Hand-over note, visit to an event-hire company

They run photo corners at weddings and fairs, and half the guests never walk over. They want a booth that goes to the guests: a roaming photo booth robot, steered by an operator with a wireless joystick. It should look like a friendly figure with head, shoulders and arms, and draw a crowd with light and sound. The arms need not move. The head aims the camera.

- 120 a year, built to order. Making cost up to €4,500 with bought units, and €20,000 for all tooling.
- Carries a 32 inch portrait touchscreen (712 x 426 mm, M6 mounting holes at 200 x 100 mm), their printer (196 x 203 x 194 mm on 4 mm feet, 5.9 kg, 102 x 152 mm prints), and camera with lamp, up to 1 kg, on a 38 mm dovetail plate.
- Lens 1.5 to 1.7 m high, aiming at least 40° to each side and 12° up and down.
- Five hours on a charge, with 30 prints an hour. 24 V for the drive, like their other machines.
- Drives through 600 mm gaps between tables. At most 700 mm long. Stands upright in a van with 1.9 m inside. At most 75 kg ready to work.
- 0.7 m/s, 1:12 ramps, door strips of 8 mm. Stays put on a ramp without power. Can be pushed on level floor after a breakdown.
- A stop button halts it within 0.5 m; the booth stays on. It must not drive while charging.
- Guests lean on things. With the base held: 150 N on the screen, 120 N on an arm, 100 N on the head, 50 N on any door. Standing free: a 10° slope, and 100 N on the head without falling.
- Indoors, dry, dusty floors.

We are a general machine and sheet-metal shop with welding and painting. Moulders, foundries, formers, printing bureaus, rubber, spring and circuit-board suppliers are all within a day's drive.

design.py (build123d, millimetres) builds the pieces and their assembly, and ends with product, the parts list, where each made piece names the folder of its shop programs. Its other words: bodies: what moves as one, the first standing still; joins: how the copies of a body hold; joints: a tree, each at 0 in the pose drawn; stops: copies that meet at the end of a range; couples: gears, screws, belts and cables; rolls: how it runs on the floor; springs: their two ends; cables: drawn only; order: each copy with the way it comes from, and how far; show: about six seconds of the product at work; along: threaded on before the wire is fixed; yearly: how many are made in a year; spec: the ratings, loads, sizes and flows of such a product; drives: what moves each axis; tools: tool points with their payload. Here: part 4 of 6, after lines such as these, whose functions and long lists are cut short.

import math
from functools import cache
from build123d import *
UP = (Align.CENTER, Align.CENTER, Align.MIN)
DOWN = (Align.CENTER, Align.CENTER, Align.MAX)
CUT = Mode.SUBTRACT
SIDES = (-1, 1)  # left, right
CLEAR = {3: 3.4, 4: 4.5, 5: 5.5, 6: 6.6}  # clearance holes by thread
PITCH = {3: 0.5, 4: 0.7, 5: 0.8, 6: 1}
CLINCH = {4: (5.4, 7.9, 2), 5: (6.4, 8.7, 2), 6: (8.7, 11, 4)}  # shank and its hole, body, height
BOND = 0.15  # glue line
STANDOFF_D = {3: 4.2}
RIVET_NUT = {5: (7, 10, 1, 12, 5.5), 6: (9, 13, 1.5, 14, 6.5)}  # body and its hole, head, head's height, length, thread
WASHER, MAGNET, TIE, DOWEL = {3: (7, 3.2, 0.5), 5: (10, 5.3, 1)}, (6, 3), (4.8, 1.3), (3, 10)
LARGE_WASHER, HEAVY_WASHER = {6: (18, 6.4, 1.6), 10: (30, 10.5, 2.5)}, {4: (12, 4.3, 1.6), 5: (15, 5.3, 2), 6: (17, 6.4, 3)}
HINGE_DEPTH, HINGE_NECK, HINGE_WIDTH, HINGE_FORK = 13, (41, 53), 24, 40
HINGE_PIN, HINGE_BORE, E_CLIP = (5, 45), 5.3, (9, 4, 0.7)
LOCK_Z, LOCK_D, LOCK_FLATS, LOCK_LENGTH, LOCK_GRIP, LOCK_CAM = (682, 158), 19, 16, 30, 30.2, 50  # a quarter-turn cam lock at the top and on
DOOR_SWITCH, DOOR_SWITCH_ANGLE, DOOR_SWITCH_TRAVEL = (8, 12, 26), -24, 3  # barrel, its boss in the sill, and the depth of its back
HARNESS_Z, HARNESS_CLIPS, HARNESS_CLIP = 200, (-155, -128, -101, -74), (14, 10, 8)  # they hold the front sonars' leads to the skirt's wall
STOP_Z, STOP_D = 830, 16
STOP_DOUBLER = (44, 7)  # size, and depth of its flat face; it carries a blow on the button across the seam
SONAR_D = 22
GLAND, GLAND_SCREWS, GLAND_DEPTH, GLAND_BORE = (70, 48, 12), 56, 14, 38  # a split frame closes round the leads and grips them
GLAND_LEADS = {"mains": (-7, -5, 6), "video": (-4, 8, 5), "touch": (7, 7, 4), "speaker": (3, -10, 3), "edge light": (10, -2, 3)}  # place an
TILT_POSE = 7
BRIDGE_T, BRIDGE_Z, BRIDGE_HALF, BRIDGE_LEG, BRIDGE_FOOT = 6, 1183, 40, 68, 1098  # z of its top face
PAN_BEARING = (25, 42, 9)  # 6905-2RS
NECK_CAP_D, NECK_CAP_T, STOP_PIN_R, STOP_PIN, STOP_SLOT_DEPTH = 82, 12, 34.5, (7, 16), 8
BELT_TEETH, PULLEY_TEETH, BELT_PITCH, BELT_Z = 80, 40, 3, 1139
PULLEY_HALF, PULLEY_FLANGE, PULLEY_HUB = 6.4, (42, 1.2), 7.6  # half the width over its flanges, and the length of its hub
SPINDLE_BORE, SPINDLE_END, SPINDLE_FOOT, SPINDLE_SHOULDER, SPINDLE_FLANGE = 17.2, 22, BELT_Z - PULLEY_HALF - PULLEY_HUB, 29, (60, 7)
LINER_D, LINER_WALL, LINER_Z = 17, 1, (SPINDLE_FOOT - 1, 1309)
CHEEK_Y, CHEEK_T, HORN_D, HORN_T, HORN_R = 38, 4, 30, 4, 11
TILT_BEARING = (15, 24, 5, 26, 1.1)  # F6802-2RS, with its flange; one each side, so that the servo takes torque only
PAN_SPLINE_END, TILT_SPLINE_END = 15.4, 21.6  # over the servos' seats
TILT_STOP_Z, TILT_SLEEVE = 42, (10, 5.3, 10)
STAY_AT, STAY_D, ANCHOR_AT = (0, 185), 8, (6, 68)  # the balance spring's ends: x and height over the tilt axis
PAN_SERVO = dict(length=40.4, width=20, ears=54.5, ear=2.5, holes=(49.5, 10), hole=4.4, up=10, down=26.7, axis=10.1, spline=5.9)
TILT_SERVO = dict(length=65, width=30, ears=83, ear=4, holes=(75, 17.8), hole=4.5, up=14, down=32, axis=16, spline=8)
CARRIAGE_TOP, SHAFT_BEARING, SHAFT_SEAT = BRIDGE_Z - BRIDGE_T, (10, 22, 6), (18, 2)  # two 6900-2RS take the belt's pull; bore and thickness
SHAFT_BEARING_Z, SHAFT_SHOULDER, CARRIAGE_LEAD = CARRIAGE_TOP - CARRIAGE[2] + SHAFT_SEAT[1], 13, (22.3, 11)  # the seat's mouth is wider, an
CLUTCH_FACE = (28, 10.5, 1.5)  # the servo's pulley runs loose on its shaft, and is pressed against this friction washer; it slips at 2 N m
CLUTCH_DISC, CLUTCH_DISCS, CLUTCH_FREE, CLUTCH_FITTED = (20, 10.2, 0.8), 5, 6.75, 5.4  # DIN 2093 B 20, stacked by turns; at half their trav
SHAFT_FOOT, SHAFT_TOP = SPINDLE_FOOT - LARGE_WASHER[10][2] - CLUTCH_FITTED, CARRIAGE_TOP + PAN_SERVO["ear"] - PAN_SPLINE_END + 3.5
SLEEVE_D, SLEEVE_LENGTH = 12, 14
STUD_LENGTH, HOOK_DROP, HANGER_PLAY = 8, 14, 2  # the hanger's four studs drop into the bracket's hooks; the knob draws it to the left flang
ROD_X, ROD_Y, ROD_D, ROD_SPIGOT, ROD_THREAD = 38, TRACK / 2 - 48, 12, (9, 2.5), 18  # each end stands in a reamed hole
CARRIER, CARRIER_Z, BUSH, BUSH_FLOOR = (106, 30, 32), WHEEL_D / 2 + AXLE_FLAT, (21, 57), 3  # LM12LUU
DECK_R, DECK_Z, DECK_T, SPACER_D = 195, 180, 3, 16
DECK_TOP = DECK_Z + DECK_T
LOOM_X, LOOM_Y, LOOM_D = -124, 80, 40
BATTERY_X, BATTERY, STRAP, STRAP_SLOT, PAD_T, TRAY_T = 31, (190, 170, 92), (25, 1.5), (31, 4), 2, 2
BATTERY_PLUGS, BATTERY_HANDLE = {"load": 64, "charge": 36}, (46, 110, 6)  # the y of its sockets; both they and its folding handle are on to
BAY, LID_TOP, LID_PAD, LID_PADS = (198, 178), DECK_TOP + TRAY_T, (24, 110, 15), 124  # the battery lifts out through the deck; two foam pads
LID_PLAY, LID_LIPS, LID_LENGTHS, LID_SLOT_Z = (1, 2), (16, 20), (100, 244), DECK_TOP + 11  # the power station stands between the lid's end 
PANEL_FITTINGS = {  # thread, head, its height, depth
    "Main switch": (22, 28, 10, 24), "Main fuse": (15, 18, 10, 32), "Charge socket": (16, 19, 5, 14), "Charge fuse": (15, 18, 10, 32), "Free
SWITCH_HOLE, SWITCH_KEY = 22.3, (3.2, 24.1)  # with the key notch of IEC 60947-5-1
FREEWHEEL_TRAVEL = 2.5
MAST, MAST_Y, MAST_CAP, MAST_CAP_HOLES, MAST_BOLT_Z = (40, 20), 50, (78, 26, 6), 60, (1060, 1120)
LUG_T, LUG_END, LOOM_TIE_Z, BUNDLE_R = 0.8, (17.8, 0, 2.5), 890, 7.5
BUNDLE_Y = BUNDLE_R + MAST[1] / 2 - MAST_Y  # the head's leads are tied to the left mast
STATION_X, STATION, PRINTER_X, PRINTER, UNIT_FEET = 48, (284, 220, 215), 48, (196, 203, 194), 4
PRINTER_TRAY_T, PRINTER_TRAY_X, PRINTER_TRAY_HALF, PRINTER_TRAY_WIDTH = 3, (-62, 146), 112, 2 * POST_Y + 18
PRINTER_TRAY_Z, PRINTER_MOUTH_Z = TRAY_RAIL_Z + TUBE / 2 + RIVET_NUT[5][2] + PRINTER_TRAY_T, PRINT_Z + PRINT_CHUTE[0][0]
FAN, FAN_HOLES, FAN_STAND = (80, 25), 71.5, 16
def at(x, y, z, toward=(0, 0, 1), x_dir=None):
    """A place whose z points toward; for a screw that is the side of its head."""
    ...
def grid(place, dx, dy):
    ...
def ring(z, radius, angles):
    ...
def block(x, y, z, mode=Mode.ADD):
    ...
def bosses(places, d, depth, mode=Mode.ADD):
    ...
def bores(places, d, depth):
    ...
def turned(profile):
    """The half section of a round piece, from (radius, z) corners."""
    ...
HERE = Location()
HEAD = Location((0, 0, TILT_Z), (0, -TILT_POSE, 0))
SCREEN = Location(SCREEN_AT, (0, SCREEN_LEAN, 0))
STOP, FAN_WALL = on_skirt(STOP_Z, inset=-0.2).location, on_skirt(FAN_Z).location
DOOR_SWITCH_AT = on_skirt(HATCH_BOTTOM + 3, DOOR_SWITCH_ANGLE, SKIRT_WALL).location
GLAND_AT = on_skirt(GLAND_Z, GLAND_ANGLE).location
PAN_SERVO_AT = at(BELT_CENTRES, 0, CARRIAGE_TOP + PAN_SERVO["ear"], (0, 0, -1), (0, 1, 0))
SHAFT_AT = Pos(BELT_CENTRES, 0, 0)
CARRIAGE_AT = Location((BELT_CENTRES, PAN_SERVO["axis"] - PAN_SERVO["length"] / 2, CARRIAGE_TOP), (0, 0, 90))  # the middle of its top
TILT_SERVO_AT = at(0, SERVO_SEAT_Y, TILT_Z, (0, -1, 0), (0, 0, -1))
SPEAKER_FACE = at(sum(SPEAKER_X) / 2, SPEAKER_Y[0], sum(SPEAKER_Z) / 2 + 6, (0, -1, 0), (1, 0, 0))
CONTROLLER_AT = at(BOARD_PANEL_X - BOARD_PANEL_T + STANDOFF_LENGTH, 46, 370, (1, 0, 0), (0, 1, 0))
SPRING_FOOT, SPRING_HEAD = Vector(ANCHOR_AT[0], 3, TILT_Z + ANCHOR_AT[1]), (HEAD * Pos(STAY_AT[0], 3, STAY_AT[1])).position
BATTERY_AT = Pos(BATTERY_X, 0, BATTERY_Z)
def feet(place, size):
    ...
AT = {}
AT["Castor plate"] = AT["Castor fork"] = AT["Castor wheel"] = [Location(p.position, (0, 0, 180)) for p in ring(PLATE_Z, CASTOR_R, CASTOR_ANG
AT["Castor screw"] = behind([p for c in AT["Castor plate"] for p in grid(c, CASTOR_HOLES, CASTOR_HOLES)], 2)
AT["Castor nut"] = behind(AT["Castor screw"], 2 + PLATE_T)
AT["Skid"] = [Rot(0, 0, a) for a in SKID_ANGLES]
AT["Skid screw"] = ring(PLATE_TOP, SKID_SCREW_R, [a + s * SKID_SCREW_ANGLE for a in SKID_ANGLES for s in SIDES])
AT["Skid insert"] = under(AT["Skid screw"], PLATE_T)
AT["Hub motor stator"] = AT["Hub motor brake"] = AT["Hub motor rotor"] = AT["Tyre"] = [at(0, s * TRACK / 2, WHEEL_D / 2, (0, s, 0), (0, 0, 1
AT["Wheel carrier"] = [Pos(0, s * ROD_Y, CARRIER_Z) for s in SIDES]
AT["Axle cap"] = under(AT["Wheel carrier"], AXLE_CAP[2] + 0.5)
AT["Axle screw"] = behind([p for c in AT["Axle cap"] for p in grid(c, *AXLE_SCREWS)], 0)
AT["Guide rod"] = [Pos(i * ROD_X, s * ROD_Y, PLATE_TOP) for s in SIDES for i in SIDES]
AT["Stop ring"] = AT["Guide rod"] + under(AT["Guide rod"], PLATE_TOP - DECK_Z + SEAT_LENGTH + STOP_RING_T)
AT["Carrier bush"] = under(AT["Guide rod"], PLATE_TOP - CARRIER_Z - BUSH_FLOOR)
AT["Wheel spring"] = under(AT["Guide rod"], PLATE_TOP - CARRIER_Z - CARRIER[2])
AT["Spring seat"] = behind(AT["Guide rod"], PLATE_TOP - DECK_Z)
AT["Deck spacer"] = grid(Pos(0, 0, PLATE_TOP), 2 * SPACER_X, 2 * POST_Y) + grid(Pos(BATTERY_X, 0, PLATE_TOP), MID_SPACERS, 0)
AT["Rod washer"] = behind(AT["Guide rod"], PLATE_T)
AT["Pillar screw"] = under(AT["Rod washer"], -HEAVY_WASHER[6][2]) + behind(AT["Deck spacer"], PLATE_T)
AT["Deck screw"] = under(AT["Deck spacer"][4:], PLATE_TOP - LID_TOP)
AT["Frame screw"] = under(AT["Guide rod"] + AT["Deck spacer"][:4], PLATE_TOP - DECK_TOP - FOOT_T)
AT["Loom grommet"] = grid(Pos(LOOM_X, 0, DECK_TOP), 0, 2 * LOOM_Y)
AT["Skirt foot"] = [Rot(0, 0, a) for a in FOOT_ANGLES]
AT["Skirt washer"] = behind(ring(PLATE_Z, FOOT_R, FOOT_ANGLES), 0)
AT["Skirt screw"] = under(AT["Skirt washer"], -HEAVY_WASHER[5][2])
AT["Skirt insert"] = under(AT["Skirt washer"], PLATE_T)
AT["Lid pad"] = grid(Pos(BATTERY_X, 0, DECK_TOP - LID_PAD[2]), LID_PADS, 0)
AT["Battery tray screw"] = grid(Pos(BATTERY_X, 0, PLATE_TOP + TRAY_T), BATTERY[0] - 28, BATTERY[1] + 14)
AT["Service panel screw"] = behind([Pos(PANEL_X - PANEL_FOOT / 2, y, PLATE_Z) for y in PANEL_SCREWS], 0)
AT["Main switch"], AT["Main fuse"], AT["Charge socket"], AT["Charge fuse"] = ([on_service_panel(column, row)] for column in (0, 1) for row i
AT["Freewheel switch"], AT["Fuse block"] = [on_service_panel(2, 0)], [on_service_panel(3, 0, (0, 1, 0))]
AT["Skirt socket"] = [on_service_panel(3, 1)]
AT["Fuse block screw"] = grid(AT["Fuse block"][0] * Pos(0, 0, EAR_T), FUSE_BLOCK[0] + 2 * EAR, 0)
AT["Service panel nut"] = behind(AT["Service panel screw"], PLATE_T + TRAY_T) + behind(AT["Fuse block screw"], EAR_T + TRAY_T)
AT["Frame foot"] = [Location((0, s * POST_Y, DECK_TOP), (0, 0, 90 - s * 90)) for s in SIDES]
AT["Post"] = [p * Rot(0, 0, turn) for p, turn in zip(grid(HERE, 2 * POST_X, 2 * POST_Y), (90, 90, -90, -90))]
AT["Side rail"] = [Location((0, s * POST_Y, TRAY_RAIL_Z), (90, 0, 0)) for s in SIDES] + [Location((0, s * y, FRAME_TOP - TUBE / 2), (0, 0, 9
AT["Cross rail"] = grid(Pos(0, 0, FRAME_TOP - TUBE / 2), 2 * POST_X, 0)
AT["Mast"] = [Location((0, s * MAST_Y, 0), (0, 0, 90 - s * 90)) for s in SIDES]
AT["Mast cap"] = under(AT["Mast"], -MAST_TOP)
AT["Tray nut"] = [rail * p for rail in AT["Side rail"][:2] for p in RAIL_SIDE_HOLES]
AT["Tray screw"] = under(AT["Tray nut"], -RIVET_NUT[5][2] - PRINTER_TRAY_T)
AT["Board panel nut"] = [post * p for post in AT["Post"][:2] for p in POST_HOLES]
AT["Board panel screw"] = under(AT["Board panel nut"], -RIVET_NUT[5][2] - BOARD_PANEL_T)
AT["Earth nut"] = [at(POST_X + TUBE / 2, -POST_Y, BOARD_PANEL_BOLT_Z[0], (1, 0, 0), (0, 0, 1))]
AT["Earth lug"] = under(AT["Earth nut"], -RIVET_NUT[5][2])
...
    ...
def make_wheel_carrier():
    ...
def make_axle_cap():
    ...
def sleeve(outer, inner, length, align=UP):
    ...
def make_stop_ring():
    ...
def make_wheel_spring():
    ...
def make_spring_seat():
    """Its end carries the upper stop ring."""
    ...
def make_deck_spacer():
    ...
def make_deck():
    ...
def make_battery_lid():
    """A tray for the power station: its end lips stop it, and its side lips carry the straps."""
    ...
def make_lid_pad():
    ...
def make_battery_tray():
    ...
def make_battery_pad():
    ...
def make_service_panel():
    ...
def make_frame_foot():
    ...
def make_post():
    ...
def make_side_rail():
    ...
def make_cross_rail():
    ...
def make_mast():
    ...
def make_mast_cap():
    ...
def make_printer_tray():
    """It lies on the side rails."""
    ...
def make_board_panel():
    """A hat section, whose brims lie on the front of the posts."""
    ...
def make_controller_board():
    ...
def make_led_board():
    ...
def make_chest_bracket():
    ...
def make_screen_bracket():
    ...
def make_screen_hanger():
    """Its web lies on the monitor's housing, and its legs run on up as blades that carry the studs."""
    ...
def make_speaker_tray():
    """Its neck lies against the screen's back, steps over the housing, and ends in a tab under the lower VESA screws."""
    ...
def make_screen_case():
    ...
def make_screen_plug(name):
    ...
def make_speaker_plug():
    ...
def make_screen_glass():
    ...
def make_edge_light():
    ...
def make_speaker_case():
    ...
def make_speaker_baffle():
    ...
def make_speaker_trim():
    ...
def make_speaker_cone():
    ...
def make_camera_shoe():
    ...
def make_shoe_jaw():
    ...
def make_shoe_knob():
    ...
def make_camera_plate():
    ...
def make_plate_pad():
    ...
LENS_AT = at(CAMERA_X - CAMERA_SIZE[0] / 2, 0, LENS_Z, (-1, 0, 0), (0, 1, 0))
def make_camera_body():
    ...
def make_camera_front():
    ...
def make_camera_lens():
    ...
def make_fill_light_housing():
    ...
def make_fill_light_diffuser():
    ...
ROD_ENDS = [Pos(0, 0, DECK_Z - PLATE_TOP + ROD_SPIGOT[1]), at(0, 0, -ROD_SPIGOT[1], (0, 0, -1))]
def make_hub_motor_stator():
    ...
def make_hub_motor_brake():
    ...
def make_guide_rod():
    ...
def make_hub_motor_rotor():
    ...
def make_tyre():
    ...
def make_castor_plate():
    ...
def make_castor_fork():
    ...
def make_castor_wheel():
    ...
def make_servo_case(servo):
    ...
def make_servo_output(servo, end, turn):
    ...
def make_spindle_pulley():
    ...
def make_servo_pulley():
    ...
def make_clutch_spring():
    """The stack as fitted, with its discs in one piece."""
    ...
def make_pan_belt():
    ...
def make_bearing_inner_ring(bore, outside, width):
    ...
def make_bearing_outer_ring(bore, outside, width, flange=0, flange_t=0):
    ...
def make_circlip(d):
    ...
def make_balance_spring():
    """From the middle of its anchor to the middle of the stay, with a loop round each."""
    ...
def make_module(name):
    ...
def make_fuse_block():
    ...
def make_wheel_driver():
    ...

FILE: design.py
def make_battery():
    (length, _, height), (_, span, bar) = BATTERY, BATTERY_HANDLE
    with BuildPart() as battery:
        Box(*BATTERY, align=UP)
        fillet(battery.edges().filter_by(Axis.Z), 6)
        for y in BATTERY_PLUGS.values():  # XT60 sockets with their angled plugs
            block((length / 2 - 18, length / 2 - 2), (y - 8, y + 8), (height, height + 9))
        with Locations(*grid(Pos(0, 0, height), 0, span + 8)):  # the lugs of its handle
            Box(14, 7, bar + 2, align=UP)
        bores([at(0, span / 2 + 5, height + bar / 2, (0, 1, 0))], bar - 1.8, span + 10)
    return battery.part


def make_battery_handle():
    """Folded down."""
    reach, span, bar = BATTERY_HANDLE
    with BuildPart() as handle:
        with BuildSketch(Plane.XY.offset(BATTERY[2])) as bail:
            Polygon(*((x, s * y) for s in SIDES for x, y in ((-reach, span / 2), (bar / 2, span / 2), (bar / 2, span / 2 - 8), (14 - reach, span / 2 - 8))[::s]), align=None)
            fillet(bail.vertices().filter_by(lambda v: v.X < 0), 6)
        extrude(amount=bar)
        bosses([at(0, s * (span / 2 + 4.5), BATTERY[2] + bar / 2, (0, s, 0)) for s in SIDES], bar - 2, 6)
    return handle.part


def appliance(size):
    with Locations((0, 0, UNIT_FEET)):
        Box(*size, align=UP)
    bosses(feet(Pos(0, 0, UNIT_FEET), size), 20, UNIT_FEET)


def make_power_station():
    back = STATION[0] / 2
    with BuildPart() as station:
        appliance(STATION)
        fillet(station.edges().filter_by(Axis.Z).filter_by(lambda e: e.length > 100), 14)
        block((back - 1.5, back), (-45, 45), (140, 190), CUT)  # display
        bores([at(back, y, 70, (1, 0, 0)) for y in (-65, 0, 65)], 39, 12)  # mains outlets
        bosses([at(back + 6, -85, 120, (1, 0, 0))], 9, 6)  # earth terminal
        block((back - 15, back), (58, 83), (150, 167), CUT)  # C14 charging inlet
        bosses([at(back + 2, -70, 160, (1, 0, 0))], 16, 2)  # its own switch
    return station.part


def make_printer():
    back, mouth = PRINTER[0] / 2, PRINTER_MOUTH_Z + UNIT_FEET - PRINTER_TRAY_Z
    with BuildPart() as printer:
        appliance(PRINTER)
        fillet(printer.edges().filter_by(Axis.Z).filter_by(lambda e: e.length > 100), 10)
        block((back - 20, back), (-60, 60), (mouth - 5, mouth + 5), CUT)
        block((back - 1, back), (-90, 90), (mouth - 32, mouth - 30), CUT)  # the paper door's seam
    return printer.part


def make_strap(width, height):
    t = STRAP[1]
    with BuildPart() as strap:
        with BuildSketch(Plane.YZ):
            with Locations((0, height / 2)):
                RectangleRounded(width + 2 * t, height + 2 * t, t)
                Rectangle(width, height, mode=CUT)
        extrude(amount=STRAP[0] / 2, both=True)
    return strap.part


def make_station_strap():
    """Each end runs through a slot in the lid's lip, and back onto itself."""
    t, y, top = STRAP[1], STATION[1] / 2, LID_TOP + UNIT_FEET + STATION[2]
    out, slot, lip = y + LID_PLAY[1] + TRAY_T, LID_SLOT_Z + STRAP_SLOT[1] / 2, DECK_TOP + LID_LIPS[1]
    with BuildPart() as strap:
        with BuildSketch(Plane.YZ):
            Polygon((0, top), (y, top), (y, slot - t), (out + t, slot - t), (out + t, lip), (y + t, lip + 40), (y + t, top + t), (0, top + t), align=None)
            Polygon((y + t, slot), (out, slot), (out, lip), (y + t, lip + 25), align=None, mode=CUT)
            mirror(about=Plane.YZ)
        extrude(amount=STRAP[0] / 2, both=True)
    return strap.part


def make_fan_frame():
    with BuildPart() as frame:
        with BuildSketch():
            RectangleRounded(FAN[0], FAN[0], 4)
            Circle(38.2, mode=CUT)
            with GridLocations(FAN_HOLES, FAN_HOLES, 2, 2):
                Circle(2.15, mode=CUT)
        extrude(amount=FAN[1])
        with BuildSketch():
            Circle(17.5)
            Rectangle(78, 4)
            Rectangle(4, 78)
        extrude(amount=3)
        Cylinder(4, 16, align=UP)
    return frame.part


def make_fan_rotor():
    with BuildPart() as rotor:
        bosses([Pos(0, 0, 24.5)], 35, 21.4)
        with Locations(*[p * Rot(50, 0, 0) for p in ring(14, 25.5, [k * 360 / 7 for k in range(7)])]):
            Box(20, 20, 1.2)
        bores([Pos(0, 0, 16.1)], 8.1, 16)
    return rotor.part


def make_panel_fitting(thread, head, rise, depth):
    with BuildPart() as fitting:
        Cylinder(head / 2, rise, align=UP)
        chamfer(fitting.edges().group_by(Axis.Z)[-1], 0.8)
        Cylinder(thread / 2, depth, align=DOWN)
        bores([Pos(0, 0, rise)], 0.65 * thread, rise + 2)
    return fitting.part

def make_main_switch():
    sizes = PANEL_FITTINGS["Main switch"]
    with BuildPart() as switch:
        add(make_panel_fitting(*sizes))
        block((sizes[0] / 2 - 1, SWITCH_KEY[1] - SWITCH_HOLE / 2 - 0.2), (-1.5, 1.5), (0.2 - TRAY_T, 0))  # its key
    return switch.part


def make_freewheel_button():
    thread, _, rise, _ = PANEL_FITTINGS["Freewheel switch"]
    with BuildPart() as button:
        bosses([Pos(0, 0, rise + 2)], 0.64 * thread, rise + 4 - FREEWHEEL_TRAVEL)
        chamfer(button.edges().group_by(Axis.Z)[-1], 0.5)
    return button.part


def make_door_switch():
    barrel, boss, depth = DOOR_SWITCH
    with BuildPart() as switch:
        revolve(turned([(0, -depth), (boss / 2, -depth), (boss / 2, -boss), (barrel / 2, -boss), (barrel / 2, -1), (2.1, -1), (2.1, -boss), (0, -boss)]), Axis.Z)
    return switch.part


def make_door_switch_plunger():
    """Pressed in by the shut hatch."""
    with BuildPart() as plunger:
        bosses([Pos(0, 0, -0.02)], 4, DOOR_SWITCH[1] - 1)
        fillet(plunger.edges().group_by(Axis.Z)[-1], 1.5)
    return plunger.part


def make_harness_clip():
    length, width, height = HARNESS_CLIP
    with BuildPart() as clip:
        Box(length, width, height, align=UP)
        block((1.5 - length / 2, length / 2 - 1.5), (-width, width), (1.5, height - 1.2), CUT)
        block((length / 2 - 2, length), (-width, width), (1.5, 3.5), CUT)
    return clip.part


def panel_nut(name):
    return AT[name][0] * Pos(0, 0, -TRAY_T) * make_panel_nut(PANEL_FITTINGS[name][0])


def make_lead_gland():
    with BuildPart() as frame:
        with BuildSketch(Plane.XY.offset(-GLAND_DEPTH)):
            RectangleRounded(*GLAND[:2], 7)
            with GridLocations(GLAND_SCREWS, 0, 2, 1):
                Circle(CLEAR[4] / 2, mode=CUT)
        extrude(amount=-GLAND[2])
        add(gland_rubber(), mode=CUT)
    return frame.part


def gland_rubber():
    r, end = GLAND_BORE / 2 - 0.2, -GLAND_DEPTH - GLAND[2]
    with BuildPart() as rubber:
        revolve(turned([(0, -2), (r, -2), (r, end + 8), (r + 2, end + 8), (r + 2, end + 4), (r, end + 4), (r, end), (0, end)]), Axis.Z)
    return rubber.part


def make_gland_rubber():
    with BuildPart() as rubber:
        add(gland_rubber())
        for x, y, d in GLAND_LEADS.values():
            bores([Pos(x, y, 0)], d, 30)
    return rubber.part


def make_panel_nut(thread):
    with BuildPart() as nut:
        with BuildSketch():
            RegularPolygon(thread / 2 + 1.5, 6, major_radius=False, rotation=30)
            Circle(thread / 2, mode=CUT)
        extrude(amount=-3)
    return nut.part


def make_stop_button_head():
    with BuildPart() as head:
        bosses([Pos(0, 0, 24)], 24, 14)
        fillet(head.edges().group_by(Axis.Z)[-1], 3)
        bosses([Pos(0, 0, 10)], 0.65 * STOP_D - 0.2, 8)
    return head.part


def make_lock_plug():
    with BuildPart() as plug:
        bosses([Pos(0, 0, 2.5)], 13, LOCK_GRIP + 2.5)
        block((-4, 4), (-4, 4), (-LOCK_GRIP - 2, -LOCK_GRIP))
        block((-1.1, 1.1), (-4, 4), (-10, 2.5), CUT)  # keyway
    return plug.part


def make_lock_cam():
    with BuildPart() as cam:
        with BuildSketch(Plane.XY.offset(-LOCK_GRIP)):
            with Locations((LOCK_CAM / 2 - 4, 0)):
                SlotCenterToCenter(LOCK_CAM - 8, 16)
            Rectangle(8, 8, mode=CUT)
        extrude(amount=-2)
    return cam.part


def make_lock_barrel():
    with BuildPart() as barrel:
        revolve(turned([(6.55, -LOCK_LENGTH), (LOCK_D / 2, -LOCK_LENGTH), (LOCK_D / 2, 0), (11.5, 0), (11.5, 1.5), (10.5, 2.5), (6.55, 2.5)]), Axis.Z)
        for s in SIDES:
            block((-LOCK_D, LOCK_D), (s * LOCK_FLATS / 2, s * LOCK_D), (-LOCK_LENGTH, 0), CUT)
    return barrel.part


def make_sonar():
    r = SONAR_D / 2 - 0.1
    with BuildPart() as sonar:
        revolve(turned([(0, -20), (r, -20), (r, BOND), (19, BOND), (18, 1.4), (9, 2), (8, 1), (0, 1)]), Axis.Z)
    return sonar.part


def make_grommet(hole, panel):
    r, bore = hole / 2, hole / 2 - 2
    with BuildPart() as grommet:
        revolve(turned([(bore, -panel - 2), (r + 1.5, -panel - 2), (r + 1.5, -panel), (r, -panel), (r, 0.1), (r + 3, 0.1), (r + 2, 2.5), (bore, 2.5)]), Axis.Z)
    return grommet.part


def make_hanger_knob():
    with BuildPart() as knob:
        Cylinder(3, 16, align=DOWN)
        Cylinder(7, 8, align=UP)
        with BuildSketch(Plane.XY.offset(8)):
            Circle(16)
            with PolarLocations(19, 5):
                Circle(7, mode=CUT)
        extrude(amount=10)
    return knob.part


def make_screw(kind, d, length):
    with BuildPart() as screw:
        Cylinder(d / 2, length, align=DOWN)
        if kind == "ISO10642":
            revolve(turned([(0, 0), (1.12 * d, 0), (d / 2, -0.62 * d), (0, -0.62 * d)]), Axis.Z)
            top = 0
        elif kind == "ISO4762":
            top = d
            Cylinder({3: 5.5, 4: 7, 5: 8.5, 6: 10}[d] / 2, top, align=UP)
        elif kind == "TAPPING":
            top = 2.4
            revolve(turned([(0, 0), (2.75, 0), (2.75, 1.4), (1.8, top), (0, top)]), Axis.Z)
            revolve(turned([(0.3, -length), (d, -length), (d, 2.3 - length), (d / 2, 2.3 - length)]), Axis.Z, mode=CUT)
        elif kind == "ISO4026":
            top = 0
        else:
            top, r = 0.55 * d, 5.25 if d == 6 else 0.95 * d
            revolve(turned([(0, 0), (r, 0), (r, 0.15 * top), (0.8 * r, 0.6 * top), (0.45 * r, top), (0, top)]), Axis.Z)
        with BuildSketch(Plane.XY.offset(top)):
            RegularPolygon(d * (0.4 if kind == "ISO4762" else 0.25 if kind == "ISO4026" else 0.31), 6, major_radius=False)
        extrude(amount=-0.4 * d, mode=CUT)
    return screw.part


def make_nut(d):
    with BuildPart() as nut:
        with BuildSketch():
            RegularPolygon(1.75 * d / 2, 6, major_radius=False)
            Circle(d / 2, mode=CUT)
        extrude(amount=0.8 * d)
    return nut.part


def make_clinch_nut(d):
    shank, body, height = CLINCH[d]
    with BuildPart() as nut:
        revolve(turned([(d / 2, -0.9), (shank / 2, -0.9), (shank / 2, 0), (body / 2, 0), (body / 2, height), (d / 2, height)]), Axis.Z)
    return nut.part


def make_rivet_nut(d):
    body, head, rise, length, threaded = RIVET_NUT[d]
    with BuildPart() as nut:
        Cylinder(head / 2, rise, align=UP)
        Cylinder(body / 2, length, align=DOWN)
        bores([HERE], d, length)
        bores([Pos(0, 0, rise)], d + 0.2, rise + length - threaded)
    return nut.part


def make_hinge_pin():
    (d, length), root, groove = HINGE_PIN, E_CLIP[1] / 2, -HINGE_FORK - 0.25
    r = d / 2
    with BuildPart() as pin:
        revolve(turned([(0, 1.5), (4, 1.5), (4, 0), (r, 0), (r, groove), (root, groove), (root, groove - 0.8), (r, groove - 0.8), (r, 1 - length), (r - 0.5, -length), (0, -length)]), Axis.Z)
    return pin.part


def make_e_clip():
    with BuildPart() as clip:
        add(sleeve(*E_CLIP))
        block((0, E_CLIP[0]), (-1.7, 1.7), (0, E_CLIP[2]), CUT)
    return clip.part


def make_earth_lug():
    with BuildPart() as lug:
        with BuildSketch():
            Circle(4.75)
            Rectangle(9, 3.4, align=(Align.MIN, Align.CENTER))
            Circle(2.65, mode=CUT)
        extrude(amount=LUG_T)
        bosses([at(*LUG_END, (1, 0, 0))], 4.9, 10.5)  # crimp barrel
    return lug.part


def make_cable_tie(bundle, post=None):
    """Drawn up round a bundle of that radius, and round a post beside it if one is given."""
    with BuildPart() as tie:
        with BuildSketch() as band:
            Circle(bundle)
            if post:
                Polygon((-post[0] / 2, -bundle - post[1]), (post[0] / 2, -bundle - post[1]), (post[0] / 2, -bundle), (bundle / 2, bundle), (-bundle / 2, bundle), (-post[0] / 2, -bundle), align=None)
            inside = band.face()
            offset(amount=TIE[1])
            add(inside, mode=CUT)
        extrude(amount=TIE[0] / 2, both=True)
        block((-3, 3), (bundle + 0.5, bundle + 6), (-TIE[0] / 2, TIE[0] / 2))  # its head
    return tie.part


@cache
def standard(name):
    """The solid of a standard part, from its designation."""
    kind, size = name.split()
    d, length = (*(float(v) if "." in v else int(v) for v in size.lstrip("M").split("x")), 0)[:2]
    if kind == "CLINCH":
        return make_clinch_nut(d)
    if kind == "ISO4032":
        return make_nut(d)
    if kind == "ISO7089":
        return sleeve(*WASHER[d])
    if kind == "ISO2338":
        with BuildPart() as dowel:
            Cylinder(d / 2, length, align=UP)
            chamfer(dowel.edges().filter_by(GeomType.CIRCLE), 0.3)
        return dowel.part
    if kind == "DIN6799":
        return make_e_clip()
    if kind == "MAGNET":
        with BuildPart() as magnet:
            Cylinder(d / 2, length, align=UP)
        return magnet.part
    if kind == "INSERT":
        return sleeve(d + 1, d, length, DOWN)
    if kind == "STANDOFF":
        return sleeve(STANDOFF_D[d], d, length)
    return make_screw(kind, d, length)


# Screws in metal threads go in with medium threadlocker, all but the earth screw and the knobs
STANDARD = {
    "Castor screw": "ISO7380 M6x12", "Castor nut": "CLINCH M6", "Axle screw": "ISO4762 M5x30", "Pillar screw": "ISO4762 M6x16",
    "Deck screw": "ISO7380 M6x16", "Frame screw": "ISO4762 M6x20", "Skirt screw": "ISO4762 M5x12", "Skirt insert": "INSERT M5x8",
    "Battery tray screw": "ISO7380 M4x6", "Chest screw": "ISO10642 M3x10", "Chest insert": "INSERT M3x5", "Gland screw": "ISO4762 M4x20", "Gland insert": "INSERT M4x6",
    "Skid screw": "ISO4762 M5x12", "Skid insert": "INSERT M5x8", "Hinge screw": "ISO4762 M4x16", "Hinge insert": "INSERT M4x6",
    "Service panel screw": "ISO7380 M4x10", "Service panel nut": "CLINCH M4", "Fuse block screw": "ISO4762 M4x6", "Tray screw": "ISO4762 M5x16", "Board panel screw": "ISO4762 M5x16", "Earth screw": "ISO4762 M5x16",
    "Module screw": "ISO4762 M4x6", "Module nut": "CLINCH M4", "Controller screw": "ISO4762 M3x6",
    "Controller standoff": "STANDOFF M3x10", "Fan screw": "ISO4762 M3x30", "Fan insert": "INSERT M3x5", "Hinge clip": "DIN6799 4",
    "Chest bracket screw": "ISO4762 M6x20", "Screen bracket screw": "ISO7380 M6x30", "Chest bracket nut": "CLINCH M6",
    "Hanger screw": "ISO7380 M6x16", "Hanger nut": "CLINCH M6", "Screen bracket nut": "CLINCH M6", "VESA screw": "ISO7380 M6x14",
    "Speaker screw": "ISO7380 M4x10", "Shoulder screw": "ISO4762 M6x30", "Shoulder nut": "CLINCH M6", "Cap screw": "ISO7380 M4x10",
    "Cap insert": "INSERT M4x6", "Bridge screw": "ISO4762 M6x12", "Housing screw": "ISO4762 M4x12", "Neck cap screw": "ISO4762 M3x14",
    "Lower collar screw": "ISO4762 M3x14", "Lower collar insert": "INSERT M3x5", "Pan servo screw": "ISO4762 M3x8", "Pan servo washer": "ISO7089 M3", "Pulley set screw": "ISO4026 M4x6",
    "Carriage screw": "ISO4762 M5x16", "Carriage washer": "ISO7089 M5", "Upright dowel": "ISO2338 3x10",
    "Pulley screw": "ISO4762 M5x12", "Yoke screw": "ISO4762 M4x10", "Pan stop screw": "ISO4762 M4x12", "Tilt stop screw": "ISO4762 M5x16", "Upper collar screw": "ISO4762 M3x8",
    "Upper collar insert": "INSERT M3x5", "Upright screw": "ISO10642 M3x10", "Tilt servo screw": "ISO4762 M4x10", "Spring anchor": "ISO4762 M4x20", "Anchor nut": "ISO4032 M4",
    "Horn screw": "ISO7380 M3x8", "Cradle screw": "ISO7380 M4x12", "Shoe screw": "ISO10642 M4x35", "Face screw": "ISO7380 M3x8",
    "Face insert": "INSERT M3x5", "LED board screw": "TAPPING 2.9x9.5", "Ring magnet": "MAGNET 6x3", "Frame magnet": "MAGNET 6x3",
}


def copies(name, shape):
    return [place * shape for place in AT[name]]


def standards(name):
    return copies(name, standard(STANDARD[name]))


if __name__ == "__main__":
    assembly = Compound(children=[
        HERE * make_base_plate(),  # Base plate-1
        *copies("Castor plate", make_castor_plate()),  # Castor plate
        *copies("Castor fork", make_castor_fork()),  # Castor fork
        *copies("Castor wheel", make_castor_wheel()),  # Castor wheel
        *copies("Skid", make_skid()),  # Skid
        *copies("Hub motor stator", make_hub_motor_stator()),  # Hub motor stator
        *copies("Hub motor brake", make_hub_motor_brake()),  # Hub motor brake
        *copies("Hub motor rotor", make_hub_motor_rotor()),  # Hub motor rotor
        *copies("Tyre", make_tyre()),  # Tyre
        *copies("Wheel carrier", make_wheel_carrier()),  # Wheel carrier
        *copies("Axle cap", make_axle_cap()),  # Axle cap
        *copies("Carrier bush", sleeve(BUSH[0] - 0.02, ROD_D + 0.04, BUSH[1])),  # Carrier bush
        *copies("Guide rod", make_guide_rod()),  # Guide rod
        *copies("Rod washer", sleeve(*HEAVY_WASHER[6])),  # Rod washer
        *copies("Stop ring", make_stop_ring()),  # Stop ring
        *copies("Wheel spring", make_wheel_spring()),  # Wheel spring
        *copies("Spring seat", make_spring_seat()),  # Spring seat
        *copies("Deck spacer", make_deck_spacer()),  # Deck spacer
        HERE * make_deck(),  # Deck-1
        HERE * make_battery_lid(),  # Battery lid-1
        *copies("Lid pad", make_lid_pad()),  # Lid pad
        *copies("Loom grommet", make_grommet(LOOM_D, DECK_T)),  # Loom grommet
        HERE * make_battery_tray(),  # Battery tray-1
        HERE * make_battery_pad(),  # Battery pad-1
        BATTERY_AT * make_battery(),  # Battery-1
        BATTERY_AT * make_battery_handle(),  # Battery handle-1
        *copies("Wheel driver", make_wheel_driver()),  # Wheel driver
        *copies("Relay", make_module("Relay")),  # Relay
        *copies("Light fuse block", make_module("Light fuse block")),  # Light fuse block
        *copies("Fuse block", make_fuse_block()),  # Fuse block
        HERE * make_service_panel(),  # Service panel-1
        *copies("Main switch", make_main_switch()),  # Main switch
        panel_nut("Main switch"),  # Main switch nut-1
        *copies("Charge socket", make_panel_fitting(*PANEL_FITTINGS["Charge socket"])),  # Charge socket
        panel_nut("Charge socket"),  # Charge socket nut-1
        *copies("Main fuse", make_panel_fitting(*PANEL_FITTINGS["Main fuse"])),  # Main fuse
        panel_nut("Main fuse"),  # Main fuse nut-1
        *copies("Charge fuse", make_panel_fitting(*PANEL_FITTINGS["Charge fuse"])),  # Charge fuse
        panel_nut("Charge fuse"),  # Charge fuse nut-1
        *copies("Freewheel switch", make_panel_fitting(*PANEL_FITTINGS["Freewheel switch"])),  # Freewheel switch
        *copies("Freewheel switch", make_freewheel_button()),  # Freewheel button
        panel_nut("Freewheel switch"),  # Freewheel switch nut-1
        *copies("Skirt socket", make_panel_fitting(*PANEL_FITTINGS["Skirt socket"])),  # Skirt socket
        panel_nut("Skirt socket"),  # Skirt socket nut-1
        *copies("Frame foot", make_frame_foot()),  # Frame foot
        *copies("Post", make_post()),  # Post
        *copies("Side rail", make_side_rail()),  # Side rail
        *copies("Cross rail", make_cross_rail()),  # Cross rail
        *copies("Mast", make_mast()),  # Mast
        *copies("Mast cap", make_mast_cap()),  # Mast cap
        HERE * make_printer_tray(),  # Printer tray-1
        HERE * make_board_panel(),  # Board panel-1
        CONTROLLER_AT * make_controller_board(),  # Controller board-1
        *copies("Mini PC", make_module("Mini PC")),  # Mini PC
        *copies("Radio receiver", make_module("Radio receiver")),  # Radio receiver
        *copies("Light controller", make_module("Light controller")),  # Light controller
        *copies("Light converter", make_module("Light converter")),  # Light converter
        *copies("Servo converter", make_module("Servo converter")),  # Servo converter
        Pos(STATION_X, 0, LID_TOP) * make_power_station(),  # Power station-1
        *copies("Station strap", make_station_strap()),  # Station strap
        Pos(PRINTER_X, 0, PRINTER_TRAY_Z - UNIT_FEET) * make_printer(),  # Printer-1
        *copies("Printer strap", make_strap(PRINTER[1], PRINTER_TRAY_T + PRINTER[2])),  # Printer strap
        HERE * make_skirt_left(),  # Skirt left-1
        HERE * make_skirt_right(),  # Skirt right-1
        *copies("Skirt foot", make_skirt_foot()),  # Skirt foot
        *copies("Skirt washer", sleeve(*HEAVY_WASHER[5])),  # Skirt washer
        HERE * make_lower_seam_strip(),  # Lower seam strip-1
        HERE * make_seam_strip(),  # Seam strip-1
        HERE * make_upper_seam_strip(),  # Upper seam strip-1
        *copies("Sonar", make_sonar()),  # Sonar
        *copies("Harness clip", make_harness_clip()),  # Harness clip
        DOOR_SWITCH_AT * make_door_switch(),  # Door switch-1
        DOOR_SWITCH_AT * make_door_switch_plunger(),  # Door switch plunger-1
        GLAND_AT * make_lead_gland(),  # Lead gland-1
        GLAND_AT * make_gland_rubber(),  # Gland rubber-1
        Pos(0, BUNDLE_Y, LOOM_TIE_Z) * make_cable_tie(BUNDLE_R, MAST),  # Loom tie-1
        HERE * make_button_doubler(),  # Button doubler-1
        STOP * make_panel_fitting(STOP_D, 20, 5, 30),  # Stop button-1
        STOP * make_stop_button_head(),  # Stop button head-1
        STOP * Pos(0, 0, -STOP_DOUBLER[1]) * make_panel_nut(STOP_D),  # Stop button nut-1
        HERE * make_hatch(),  # Hatch-1
        HERE * make_hatch_keeper(),  # Hatch keeper-1
        HERE * make_hatch_stop(),  # Hatch stop-1
        HERE * make_hatch_sill(),  # Hatch sill-1
        HERE * make_lower_hinge_arm(),  # Lower hinge arm-1
        HERE * make_upper_hinge_arm(),  # Upper hinge arm-1
        HERE * make_hinge_rail(),  # Hinge rail-1
        HERE * make_hatch_frame(),  # Hatch frame-1
        HERE * make_lock_doubler(),  # Lock doubler-1
        HERE * make_lower_lock_doubler(),  # Lower lock doubler-1
        HERE * make_lower_hinge_block(),  # Lower hinge block-1
        HERE * make_upper_hinge_block(),  # Upper hinge block-1
        *copies("Hinge washer", sleeve(*HEAVY_WASHER[4])),  # Hinge washer
        *copies("Lock barrel", make_lock_barrel()),  # Lock barrel
        *copies("Lock plug", make_lock_plug()),  # Lock plug
        *copies("Lock cam", make_lock_cam()),  # Lock cam
        *copies("Lock nut", make_panel_nut(LOCK_D)),  # Lock nut
        HERE * make_print_chute(),  # Print chute-1
        HERE * make_fan_duct(),  # Fan duct-1
        HERE * make_plug_guard(),  # Plug guard-1
        HERE * make_lower_plug_guard(),  # Lower plug guard-1
        FAN_AT * make_fan_frame(),  # Fan frame-1
        FAN_AT * make_fan_rotor(),  # Fan rotor-1
        HERE * make_waist(),  # Waist-1
        HERE * make_chest_left(),  # Chest left-1
        HERE * make_chest_right(),  # Chest right-1
        HERE * make_front_chest_strip(),  # Front chest strip-1
        HERE * make_back_chest_strip(),  # Back chest strip-1
        *copies("Arm shell A", make_arm_shell_a()),  # Arm shell A
        *copies("Arm shell B", make_arm_shell_b()),  # Arm shell B
        *copies("Arm seam strip", make_arm_seam_strip()),  # Arm seam strip
        *copies("Shoulder pad", make_shoulder_pad()),  # Shoulder pad
        HERE * make_shoulder_block_left(),  # Shoulder block left-1
        HERE * make_shoulder_block_right(),  # Shoulder block right-1
        HERE * make_shoulder_cap_left(),  # Shoulder cap left-1
        HERE * make_shoulder_cap_right(),  # Shoulder cap right-1
        SCREEN * make_chest_bracket(),  # Chest bracket-1
        *copies("Bracket sleeve", sleeve(SLEEVE_D, CLEAR[6], SLEEVE_LENGTH, DOWN)),  # Bracket sleeve
        *copies("Shoulder sleeve", sleeve(SLEEVE_D, CLEAR[6], SLEEVE_LENGTH, DOWN)),  # Shoulder sleeve
        *copies("Shoulder washer", sleeve(*LARGE_WASHER[6])),  # Shoulder washer
        SCREEN * make_screen_bracket(),  # Screen bracket-1
        *copies("Hanger stud", sleeve(SLEEVE_D, CLEAR[6], STUD_LENGTH, DOWN)),  # Hanger stud
        SCREEN * make_screen_hanger(),  # Screen hanger-1
        *copies("Hanger knob", make_hanger_knob()),  # Hanger knob
        SCREEN * make_screen_case(),  # Screen case-1
        SCREEN * make_screen_glass(),  # Screen glass-1
        SCREEN * make_screen_plug("Mains plug"),  # Mains plug-1
        SCREEN * make_screen_plug("Video plug"),  # Video plug-1
        SCREEN * make_screen_plug("Touch plug"),  # Touch plug-1
        SCREEN * make_speaker_plug(),  # Speaker plug-1
        SCREEN * make_edge_light(),  # Edge light-1
        SCREEN * make_speaker_tray(),  # Speaker tray-1
        SCREEN * make_speaker_case(),  # Speaker case-1
        SCREEN * make_speaker_baffle(),  # Speaker baffle-1
        SCREEN * SPEAKER_FACE * make_speaker_trim(),  # Speaker trim-1
        SCREEN * SPEAKER_FACE * make_speaker_cone(),  # Speaker cone-1
        HERE * make_shoulder_bridge(),  # Shoulder bridge-1
        HERE * make_neck_housing(),  # Neck housing-1
        *copies("Pan bearing inner ring", make_bearing_inner_ring(*PAN_BEARING)),  # Pan bearing inner ring
        *copies("Pan bearing outer ring", make_bearing_outer_ring(*PAN_BEARING)),  # Pan bearing outer ring
        HERE * make_neck_cap(),  # Neck cap-1
        HERE * make_neck_spindle(),  # Neck spindle-1

        Pos(0, 0, LINER_Z[0]) * make_spindle_liner(),  # Spindle liner-1
        Pos(0, 0, BRIDGE_Z) * Rot(180, 0, 0) * make_circlip(PAN_BEARING[0]),  # Circlip-1
        CARRIAGE_AT * make_servo_carriage(),  # Servo carriage-1
        *copies("Shaft bearing inner ring", make_bearing_inner_ring(*SHAFT_BEARING)),  # Shaft bearing inner ring
        *copies("Shaft bearing outer ring", make_bearing_outer_ring(*SHAFT_BEARING)),  # Shaft bearing outer ring
        SHAFT_AT * make_pulley_shaft(),  # Pulley shaft-1
        SHAFT_AT * Pos(0, 0, SHAFT_BEARING_Z + 2 * SHAFT_BEARING[2]) * make_circlip(SHAFT_BEARING[0]),  # Shaft circlip-1
        SHAFT_AT * Pos(0, 0, BELT_Z + PULLEY_HALF) * sleeve(*CLUTCH_FACE),  # Friction washer-1
        SHAFT_AT * Pos(0, 0, SPINDLE_FOOT - LARGE_WASHER[10][2]) * sleeve(*LARGE_WASHER[10]),  # Clutch washer-1
        SHAFT_AT * Pos(0, 0, SHAFT_FOOT) * make_clutch_spring(),  # Clutch spring-1
        *copies("Pulley washer", sleeve(*HEAVY_WASHER[5])),  # Pulley washer
        PAN_SERVO_AT * make_servo_case(PAN_SERVO),  # Pan servo-1
        PAN_SERVO_AT * make_servo_output(PAN_SERVO, PAN_SPLINE_END, 0),  # Pan servo output-1
        SHAFT_AT * Pos(0, 0, BELT_Z) * make_servo_pulley(),  # Servo pulley-1
        Pos(0, 0, BELT_Z) * make_spindle_pulley(),  # Spindle pulley-1
        Pos(0, 0, BELT_Z) * make_pan_belt(),  # Pan belt-1
        HERE * make_lower_collar(),  # Lower collar-1
        HERE * make_upper_collar(),  # Upper collar-1
        HERE * make_yoke_base(),  # Yoke base-1
        HERE * make_servo_upright(),  # Servo upright-1
        *copies("Pivot upright", make_pivot_upright()),  # Pivot upright
        TILT_SERVO_AT * make_servo_case(TILT_SERVO),  # Tilt servo-1
        TILT_SERVO_AT * make_servo_output(TILT_SERVO, TILT_SPLINE_END, 90 - TILT_POSE),  # Tilt servo output-1
        *copies("Tilt bearing inner ring", make_bearing_inner_ring(*TILT_BEARING[:3])),  # Tilt bearing inner ring
        *copies("Tilt bearing outer ring", make_bearing_outer_ring(*TILT_BEARING)),  # Tilt bearing outer ring
        *copies("Tilt hub", make_tilt_hub()),  # Tilt hub
        *copies("Tilt pivot", make_tilt_pivot()),  # Tilt pivot
        *copies("Tilt stop sleeve", sleeve(*TILT_SLEEVE)),  # Tilt stop sleeve
        at(*SPRING_FOOT, SPRING_HEAD - SPRING_FOOT, Vector(0, 1, 0).cross(SPRING_HEAD - SPRING_FOOT)) * make_balance_spring(),  # Balance spring-1
        *copies("Cradle cheek", make_cradle_cheek()),  # Cradle cheek
        HEAD * at(STAY_AT[0], -CHEEK_Y, STAY_AT[1], (0, 1, 0)) * make_cradle_stay(),  # Cradle stay-1
        HEAD * make_cradle_bar(),  # Cradle bar-1
        HEAD * make_head_shell_left(),  # Head shell left-1
        HEAD * make_head_shell_right(),  # Head shell right-1
        HEAD * make_head_seam_strip(),  # Head seam strip-1
        HEAD * make_head_crown(),  # Head crown-1
        HEAD * make_face_frame(),  # Face frame-1
        HEAD * make_face_plate(),  # Face plate-1
        HEAD * make_face_led_strip(),  # Face LED strip-1
        HEAD * make_face_ring(),  # Face ring-1
        HEAD * make_visor(),  # Visor-1
        *copies("LED board", make_led_board()),  # LED board
        *copies("Ear plate", make_ear_plate()),  # Ear plate
        *copies("Ear ring", make_ear_ring()),  # Ear ring
        *copies("Ear cap", make_ear_cap()),  # Ear cap
        HEAD * make_vent_cowl(),  # Vent cowl-1
        HEAD * make_camera_shoe(),  # Camera shoe-1
        HEAD * make_shoe_jaw(),  # Shoe jaw-1
        HEAD * SHOE_CLAMP * make_shoe_knob(),  # Shoe knob-1
        HEAD * make_camera_plate(),  # Camera plate-1
        HEAD * make_plate_pad(),  # Plate pad-1
        HEAD * CAMERA_SCREW_AT * Pos(0, 0, -0.45) * make_screw("ISO10642", 6.35, 13),  # Camera screw-1
        HEAD * make_camera_body(),  # Camera body-1
        HEAD * LENS_AT * make_camera_front(),  # Camera front-1
        HEAD * LENS_AT * make_camera_lens(),  # Camera lens-1
        HEAD * LENS_AT * make_fill_light_housing(),  # Fill light housing-1
        HEAD * LENS_AT * make_fill_light_diffuser(),  # Fill light diffuser-1
        *standards("Castor screw"),  # Castor screw
        *standards("Castor nut"),  # Castor nut
        *standards("Skid screw"),  # Skid screw
        *standards("Skid insert"),  # Skid insert
        *standards("Axle screw"),  # Axle screw
        *standards("Pillar screw"),  # Pillar screw
        *standards("Deck screw"),  # Deck screw
        *standards("Frame screw"),  # Frame screw
        *standards("Skirt screw"),  # Skirt screw
        *standards("Skirt insert"),  # Skirt insert
        *standards("Battery tray screw"),  # Battery tray screw
        *standards("Gland screw"),  # Gland screw
        *standards("Gland insert"),  # Gland insert
        *standards("Chest screw"),  # Chest screw
        *standards("Chest insert"),  # Chest insert
        *standards("Service panel screw"),  # Service panel screw
        *standards("Service panel nut"),  # Service panel nut
        *standards("Fuse block screw"),  # Fuse block screw
        *standards("Tray screw"),  # Tray screw
        *copies("Tray nut", make_rivet_nut(5)),  # Tray nut
        *standards("Board panel screw"),  # Board panel screw
        *copies("Board panel nut", make_rivet_nut(5)),  # Board panel nut
        *copies("Earth nut", make_rivet_nut(5)),  # Earth nut
        *copies("Earth lug", make_earth_lug()),  # Earth lug
        *standards("Earth screw"),  # Earth screw
        *standards("Module screw"),  # Module screw
        *standards("Module nut"),  # Module nut
        *standards("Controller screw"),  # Controller screw
        *standards("Controller standoff"),  # Controller standoff
        *copies("Hinge pin", make_hinge_pin()),  # Hinge pin
        *standards("Hinge clip"),  # Hinge clip
        *standards("Hinge screw"),  # Hinge screw
        *standards("Hinge insert"),  # Hinge insert
        *standards("Fan screw"),  # Fan screw
        *standards("Fan insert"),  # Fan insert
        *standards("Chest bracket screw"),  # Chest bracket screw
        *copies("Mast nut", make_rivet_nut(6)),  # Mast nut
        *standards("Screen bracket screw"),  # Screen bracket screw
        *standards("Chest bracket nut"),  # Chest bracket nut
        *standards("Hanger screw"),  # Hanger screw
        *standards("Hanger nut"),  # Hanger nut
        *standards("Screen bracket nut"),  # Screen bracket nut
        *standards("VESA screw"),  # VESA screw
        *standards("Speaker screw"),  # Speaker screw
        *standards("Shoulder screw"),  # Shoulder screw
        *standards("Shoulder nut"),  # Shoulder nut
        *standards("Cap screw"),  # Cap screw
        *standards("Cap insert"),  # Cap insert
        *standards("Bridge screw"),  # Bridge screw
        *standards("Housing screw"),  # Housing screw
        *standards("Neck cap screw"),  # Neck cap screw
        *standards("Lower collar screw"),  # Lower collar screw
        *standards("Lower collar insert"),  # Lower collar insert
        *standards("Pan servo screw"),  # Pan servo screw
        *standards("Pan servo washer"),  # Pan servo washer
        *standards("Carriage screw"),  # Carriage screw
        *standards("Carriage washer"),  # Carriage washer
        *standards("Pulley set screw"),  # Pulley set screw
        *standards("Pulley screw"),  # Pulley screw
        *copies("Pan stop pin", sleeve(STOP_PIN[0], 4, STOP_PIN[1], DOWN)),  # Pan stop pin
        *standards("Pan stop screw"),  # Pan stop screw
        *standards("Tilt stop screw"),  # Tilt stop screw
        *standards("Yoke screw"),  # Yoke screw
        *standards("Upper collar screw"),  # Upper collar screw
        *standards("Upper collar insert"),  # Upper collar insert
        *standards("Upright screw"),  # Upright screw
        *standards("Upright dowel"),  # Upright dowel
        *standards("Tilt servo screw"),  # Tilt servo screw
        *standards("Spring anchor"),  # Spring anchor
        *standards("Anchor nut"),  # Anchor nut
        *standards("Horn screw"),  # Horn screw
        *standards("Cradle screw"),  # Cradle screw
        *standards("Shoe screw"),  # Shoe screw
        *standards("Face screw"),  # Face screw
        *standards("Face insert"),  # Face insert
        *standards("LED board screw"),  # LED board screw
        *standards("Ring magnet"),  # Ring magnet
        *standards("Frame magnet"),  # Frame magnet
    ])


# ---- The product
WHITE, BLACK = "white paint", "black paint"
STEEL, SHEET_ALU, BAR_ALU = "mild steel S235", "aluminium 5052-H32", "aluminium 6061-T6"
HATCH_BLOCKS = ["Lock doubler", "Lower lock doubler", "Lower hinge block", "Upper hinge block"]
MADE = {
    ("ABS", WHITE): ["Skirt left", "Skirt right", "Hatch", "Chest left", "Chest right", "Arm shell A", "Arm shell B", "Head shell left", "Head shell right"],
    ("ABS", "white plastic"): ["Hatch frame"],
    ("acrylic", "#3a2a22 plastic"): ["Visor"],
    ("PA12", WHITE): ["Waist", "Shoulder cap left", "Shoulder cap right", "Lower collar", "Upper collar", "Head crown", "Ear cap"],
    ("PA12", "white plastic"): [
        "Skirt foot", "Lower seam strip", "Seam strip", "Upper seam strip", "Button doubler", "Hatch keeper", "Hatch stop", "Hatch sill", "Lower hinge arm", "Upper hinge arm", "Hinge rail",
        *HATCH_BLOCKS, "Front chest strip", "Back chest strip", "Arm seam strip", "Head seam strip", "Shoulder block left", "Shoulder block right", "Face frame", "Ear plate"],
    ("PA12", "black plastic"): ["Skid", "Print chute", "Fan duct", "Plug guard", "Lower plug guard", "Face plate", "Vent cowl"],
    ("PA12", "#fff7e8 plastic"): ["Face ring"],
    ("resin", "#f0dcfa plastic"): ["Ear ring"],
    (STEEL, BLACK): ["Base plate", "Frame foot", "Post", "Side rail", "Cross rail", "Mast", "Mast cap"],
    (SHEET_ALU, "aluminium"): ["Deck", "Battery lid", "Battery tray", "Service panel", "Printer tray", "Board panel", "Shoulder bridge", "Chest bracket", "Screen bracket", "Screen hanger"],
    (SHEET_ALU, WHITE): ["Speaker tray"],
    (BAR_ALU, "aluminium"): ["Wheel carrier", "Axle cap", "Spring seat", "Deck spacer", "Neck housing", "Servo carriage", "Yoke base", "Servo upright", "Pivot upright", "Cradle cheek", "Cradle stay", "Cradle bar"],
    (BAR_ALU, "black anodised"): ["Neck cap", "Neck spindle"],
    ("stainless steel 303", "stainless steel"): ["Tilt pivot", "Tilt hub", "Pulley shaft"],
    ("PVC", "grey plastic"): ["Spindle liner"],
    ("spring steel", "spring steel"): ["Wheel spring"],
    ("rubber", "black rubber"): ["Battery pad", "Shoulder pad", "Stop ring"],
    ("foam", "black rubber"): ["Lid pad"],
    ("FR4", "green"): ["Controller board", "LED board"],
}


def thread(male, d, place, length, pitch=None):
    return {"male": male, "d": d, "pitch": pitch or PITCH[d], "from": list(place.position), "to": list((place * Pos(0, 0, -length)).position)}


def unit(bought, material, parts):
    """The pieces of one bought unit: name -> finish, grams and, if it has any, threads."""
    return {name: {"bought": bought, "material": material, "finish": finish, "grams": grams, **({"threads": threads} if threads else {})} for name, (finish, grams, *threads) in parts.items()}


def fitting(bought, name, d, finish, grams, depth, **more):
    return unit(bought, "pa6", {name: (finish, grams, thread(True, d, HERE, depth, 1)), name + " nut": ("zinc steel", 3, thread(False, d, HERE, 3, 1)), **more})


def panel_fitting(bought, name, finish, grams, **more):
    return fitting(bought, name, PANEL_FITTINGS[name][0], finish, grams, PANEL_FITTINGS[name][3], **more)


BOUGHT = {
    **unit("swivel castor, top plate 60 x 60, 50 x 20 rubber, 40 kg", "zinc steel", {"Castor plate": ("zinc steel", 86), "Castor fork": ("zinc steel", 93), "Castor wheel": ("black rubber", 33)}),
    **unit("brushless hub motor 6.5 inch, 24 V 150 W, 4 N m, Hall sensors, 1024-line encoder and spring-applied brake 3 N m, 6 W", "steel", {
        "Hub motor stator": ("steel", 1300), "Hub motor brake": ("blackened steel", 400), "Hub motor rotor": ("black paint", 1000), "Tyre": ("black rubber", 450)}),
    **unit("linear ball bush 12 x 21 x 57, long, 657 N", "bearing steel", {"Carrier bush": ("steel", 80)}),
    **unit("hardened guide shaft 12 g6 x 106 with spanner flats, both ends stepped to 9 and tapped M6", "hardened shaft steel", {"Guide rod": ("steel", 85, *(thread(False, 6, end, ROD_THREAD) for end in ROD_ENDS))}),
    **unit("LiFePO4 battery 24 V 20 Ah with 40 A protection board, thermistor and folding handle", "lithium cells", {"Battery": ("blue plastic", 4200), "Battery handle": ("black plastic", 16)}),
    **unit("hook and loop strap 25 x 1000", "fabric", {"Station strap": ("dark grey fabric", 26), "Printer strap": ("dark grey fabric", 26)}),
    **unit("two-channel hub motor driver 24 V, 15 A a channel, 30 A peak, with stop input, two brake outputs and a brake release input", "aluminium", {"Wheel driver": ("black paint", 430)}),
    **unit("safety relay module, 12 V coil, two make contacts 32 V 40 A with precharge, forcibly guided feedback contact", "pa6", {"Relay": ("black plastic", 140)}),
    **unit("rear-entry blade fuse block 32 V with minus bus and cover, fuses 25 A, 7.5 A and 5 A", "pa6", {"Fuse block": ("black plastic", 90)}),
    **unit("fuse block 12 V with minus bus, self-resetting fuses 1 A, 1 A and 2 A", "pa6", {"Light fuse block": ("black plastic", 50)}),
    **panel_fitting("panel fuse holder 15 mm with 30 A fuse 6.3 x 32", "Main fuse", "black plastic", 14),
    **panel_fitting("panel fuse holder 15 mm with 7 A fuse 6.3 x 32", "Charge fuse", "black plastic", 14),
    **unit("earth ring lug for an M5 screw and 2.5 mm2 wire", "copper", {"Earth lug": ("tin", 0.9)}),
    **unit("nylon zip tie, 4.8 wide and 200 long", "pa6", {"Loom tie": ("black plastic", 1.2)}),
    **panel_fitting("rotary main switch 22 mm, 32 V 40 A", "Main switch", "red plastic", 35),
    **panel_fitting("charging socket GX16, 2 poles, 7 A", "Charge socket", "nickel", 12),
    **panel_fitting("latching push switch 19 mm, two changeover contacts, 5 A", "Freewheel switch", "black plastic", 20, **{"Freewheel button": ("yellow plastic", 2)}),
    **panel_fitting("keyed circular panel socket 20 mm, 12 poles, 3 A", "Skirt socket", "nickel", 18),
    **unit("plunger door switch, 8 mm barrel, one make contact, 24 V 1 A", "pa6", {"Door switch": ("black plastic", 4), "Door switch plunger": ("white plastic", 0.3)}),
    **unit("self-adhesive nylon cable clip 14 x 10", "pa6", {"Harness clip": ("white plastic", 0.6)}),
    **fitting("emergency stop button 16 mm, 24 mm head, twist release, 2 NC 5 A", "Stop button", STOP_D, "black plastic", 10, 30, **{"Stop button head": ("red plastic", 5)}),
    **unit("mini PC with built-in mains adapter, 65 W", "aluminium", {"Mini PC": ("black plastic", 700)}),
    **unit("joystick receiver 2.4 GHz, 5 V, with failsafe", "abs", {"Radio receiver": ("black plastic", 15)}),
    **unit("LED controller with radio remote, 12 V 6 A", "abs", {"Light controller": ("white plastic", 35)}),
    **unit("DC converter 24 V to 12 V 8 A", "aluminium", {"Light converter": ("aluminium", 110)}),
    **unit("DC converter 24 V to 7.4 V 12 A", "aluminium", {"Servo converter": ("aluminium", 110)}),
    **unit("portable power station 1000 Wh, 600 W sine, lithium-ion with protection, thermistor, switch and mains charger", "abs", {"Power station": ("dark grey plastic", 9500)}),
    **unit("dye-sublimation photo printer for 102 x 152 prints, 250 W", "abs", {"Printer": ("black plastic", 5900)}),
    **unit("ultrasonic range sensor 22 mm, 5 V", "abs", {"Sonar": ("dark grey plastic", 14)}),
    **unit("split cable entry frame with strain relief insert for five leads of 3 to 6 mm", "pa6", {"Lead gland": ("black plastic", 26), "Gland rubber": ("black rubber", 28)}),
    **unit("rubber grommet for a 40 mm hole, 3 mm panel", "rubber", {"Loom grommet": ("black rubber", 4)}),
    **unit("cam lock 19 x 30, cam 50, keyed alike", "zinc die-cast", {"Lock barrel": ("black paint", 29, thread(True, LOCK_D, HERE, LOCK_LENGTH, 1)), "Lock plug": ("chrome", 23), "Lock cam": ("zinc steel", 10), "Lock nut": ("zinc steel", 3, thread(False, LOCK_D, HERE, 3, 1))}),
    **unit("axial fan 80 x 80 x 25, 12 V 2.2 W, 64 m3/h", "pbt, glass-filled", {"Fan frame": ("black plastic", 44), "Fan rotor": ("dark grey plastic", 30)}),
    **{name: {"bought": "spacer sleeve 12 x 6.6 x 14", "material": "steel", "finish": "zinc steel", "grams": 9} for name in ("Bracket sleeve", "Shoulder sleeve")},
    **unit("spacer sleeve 12 x 6.6 x 8", "steel", {"Hanger stud": ("zinc steel", 5)}),
    **unit("large or penny washer ISO7093 M6, 18 x 1.6, zinc steel", "mild steel", {"Shoulder washer": ("zinc steel", 2.8)}),
    **unit("heavy washer DIN 7349 M4, 12 x 1.6, zinc steel", "mild steel", {"Hinge washer": ("zinc steel", 1.2)}),
    **unit("large or penny washer ISO7093 M10, 30 x 2.5, zinc steel", "mild steel", {"Clutch washer": ("zinc steel", 12)}),
    **unit("woven friction washer 28 x 10.5 x 1.5, friction 0.3", "phenolic laminate", {"Friction washer": ("brown plastic", 1.1)}),
    **unit(f"{CLUTCH_DISCS} disc springs DIN 2093 B, 20 x 10.2 x 0.8, stacked by turns, {CLUTCH_FREE} long when free", "spring steel", {"Clutch spring": ("blackened steel", 7.3)}),
    **unit("heavy washer DIN 7349 M6, 17 x 3, zinc steel", "mild steel", {"Rod washer": ("zinc steel", 4.6)}),
    **{name: {"bought": "heavy washer DIN 7349 M5, 15 x 2, zinc steel", "material": "mild steel", "finish": "zinc steel", "grams": 2.4} for name in ("Skirt washer", "Pulley washer")},
    **{name: {"bought": f"blind rivet nut M{d}, flat head, sheet 0.5-3, steel", "material": "zinc steel", "finish": "zinc steel", "grams": grams, "threads": [thread(False, d, Pos(0, 0, RIVET_NUT[d][4] - RIVET_NUT[d][3]), RIVET_NUT[d][4])]}
       for name, d, grams in (("Tray nut", 5, 2), ("Board panel nut", 5, 2), ("Earth nut", 5, 2), ("Mast nut", 6, 4.3))},
    **unit("headed pin 5 x 45 with a groove for an E-clip", "steel", {"Hinge pin": ("zinc steel", 7.4)}),
    **unit("steel round spacer M4 x 16, threaded, outside 7", "steel", {"Pan stop pin": ("zinc steel", 3.5, thread(False, 4, HERE, STOP_PIN[1]))}),
    **unit("star knob 32 with M6 x 16 stud", "stainless steel", {"Hanger knob": ("chrome", 36, thread(True, 6, HERE, 16))}),
    **unit("32 inch capacitive touchscreen monitor, 45 W, VESA 200 x 100", "steel", {
        "Screen case": ("#23201f paint", 5600, *(thread(False, 6, p, 12) for p in VESA_HOLES)),
        "Screen glass": ("#5f7580 plastic", 2000)}),
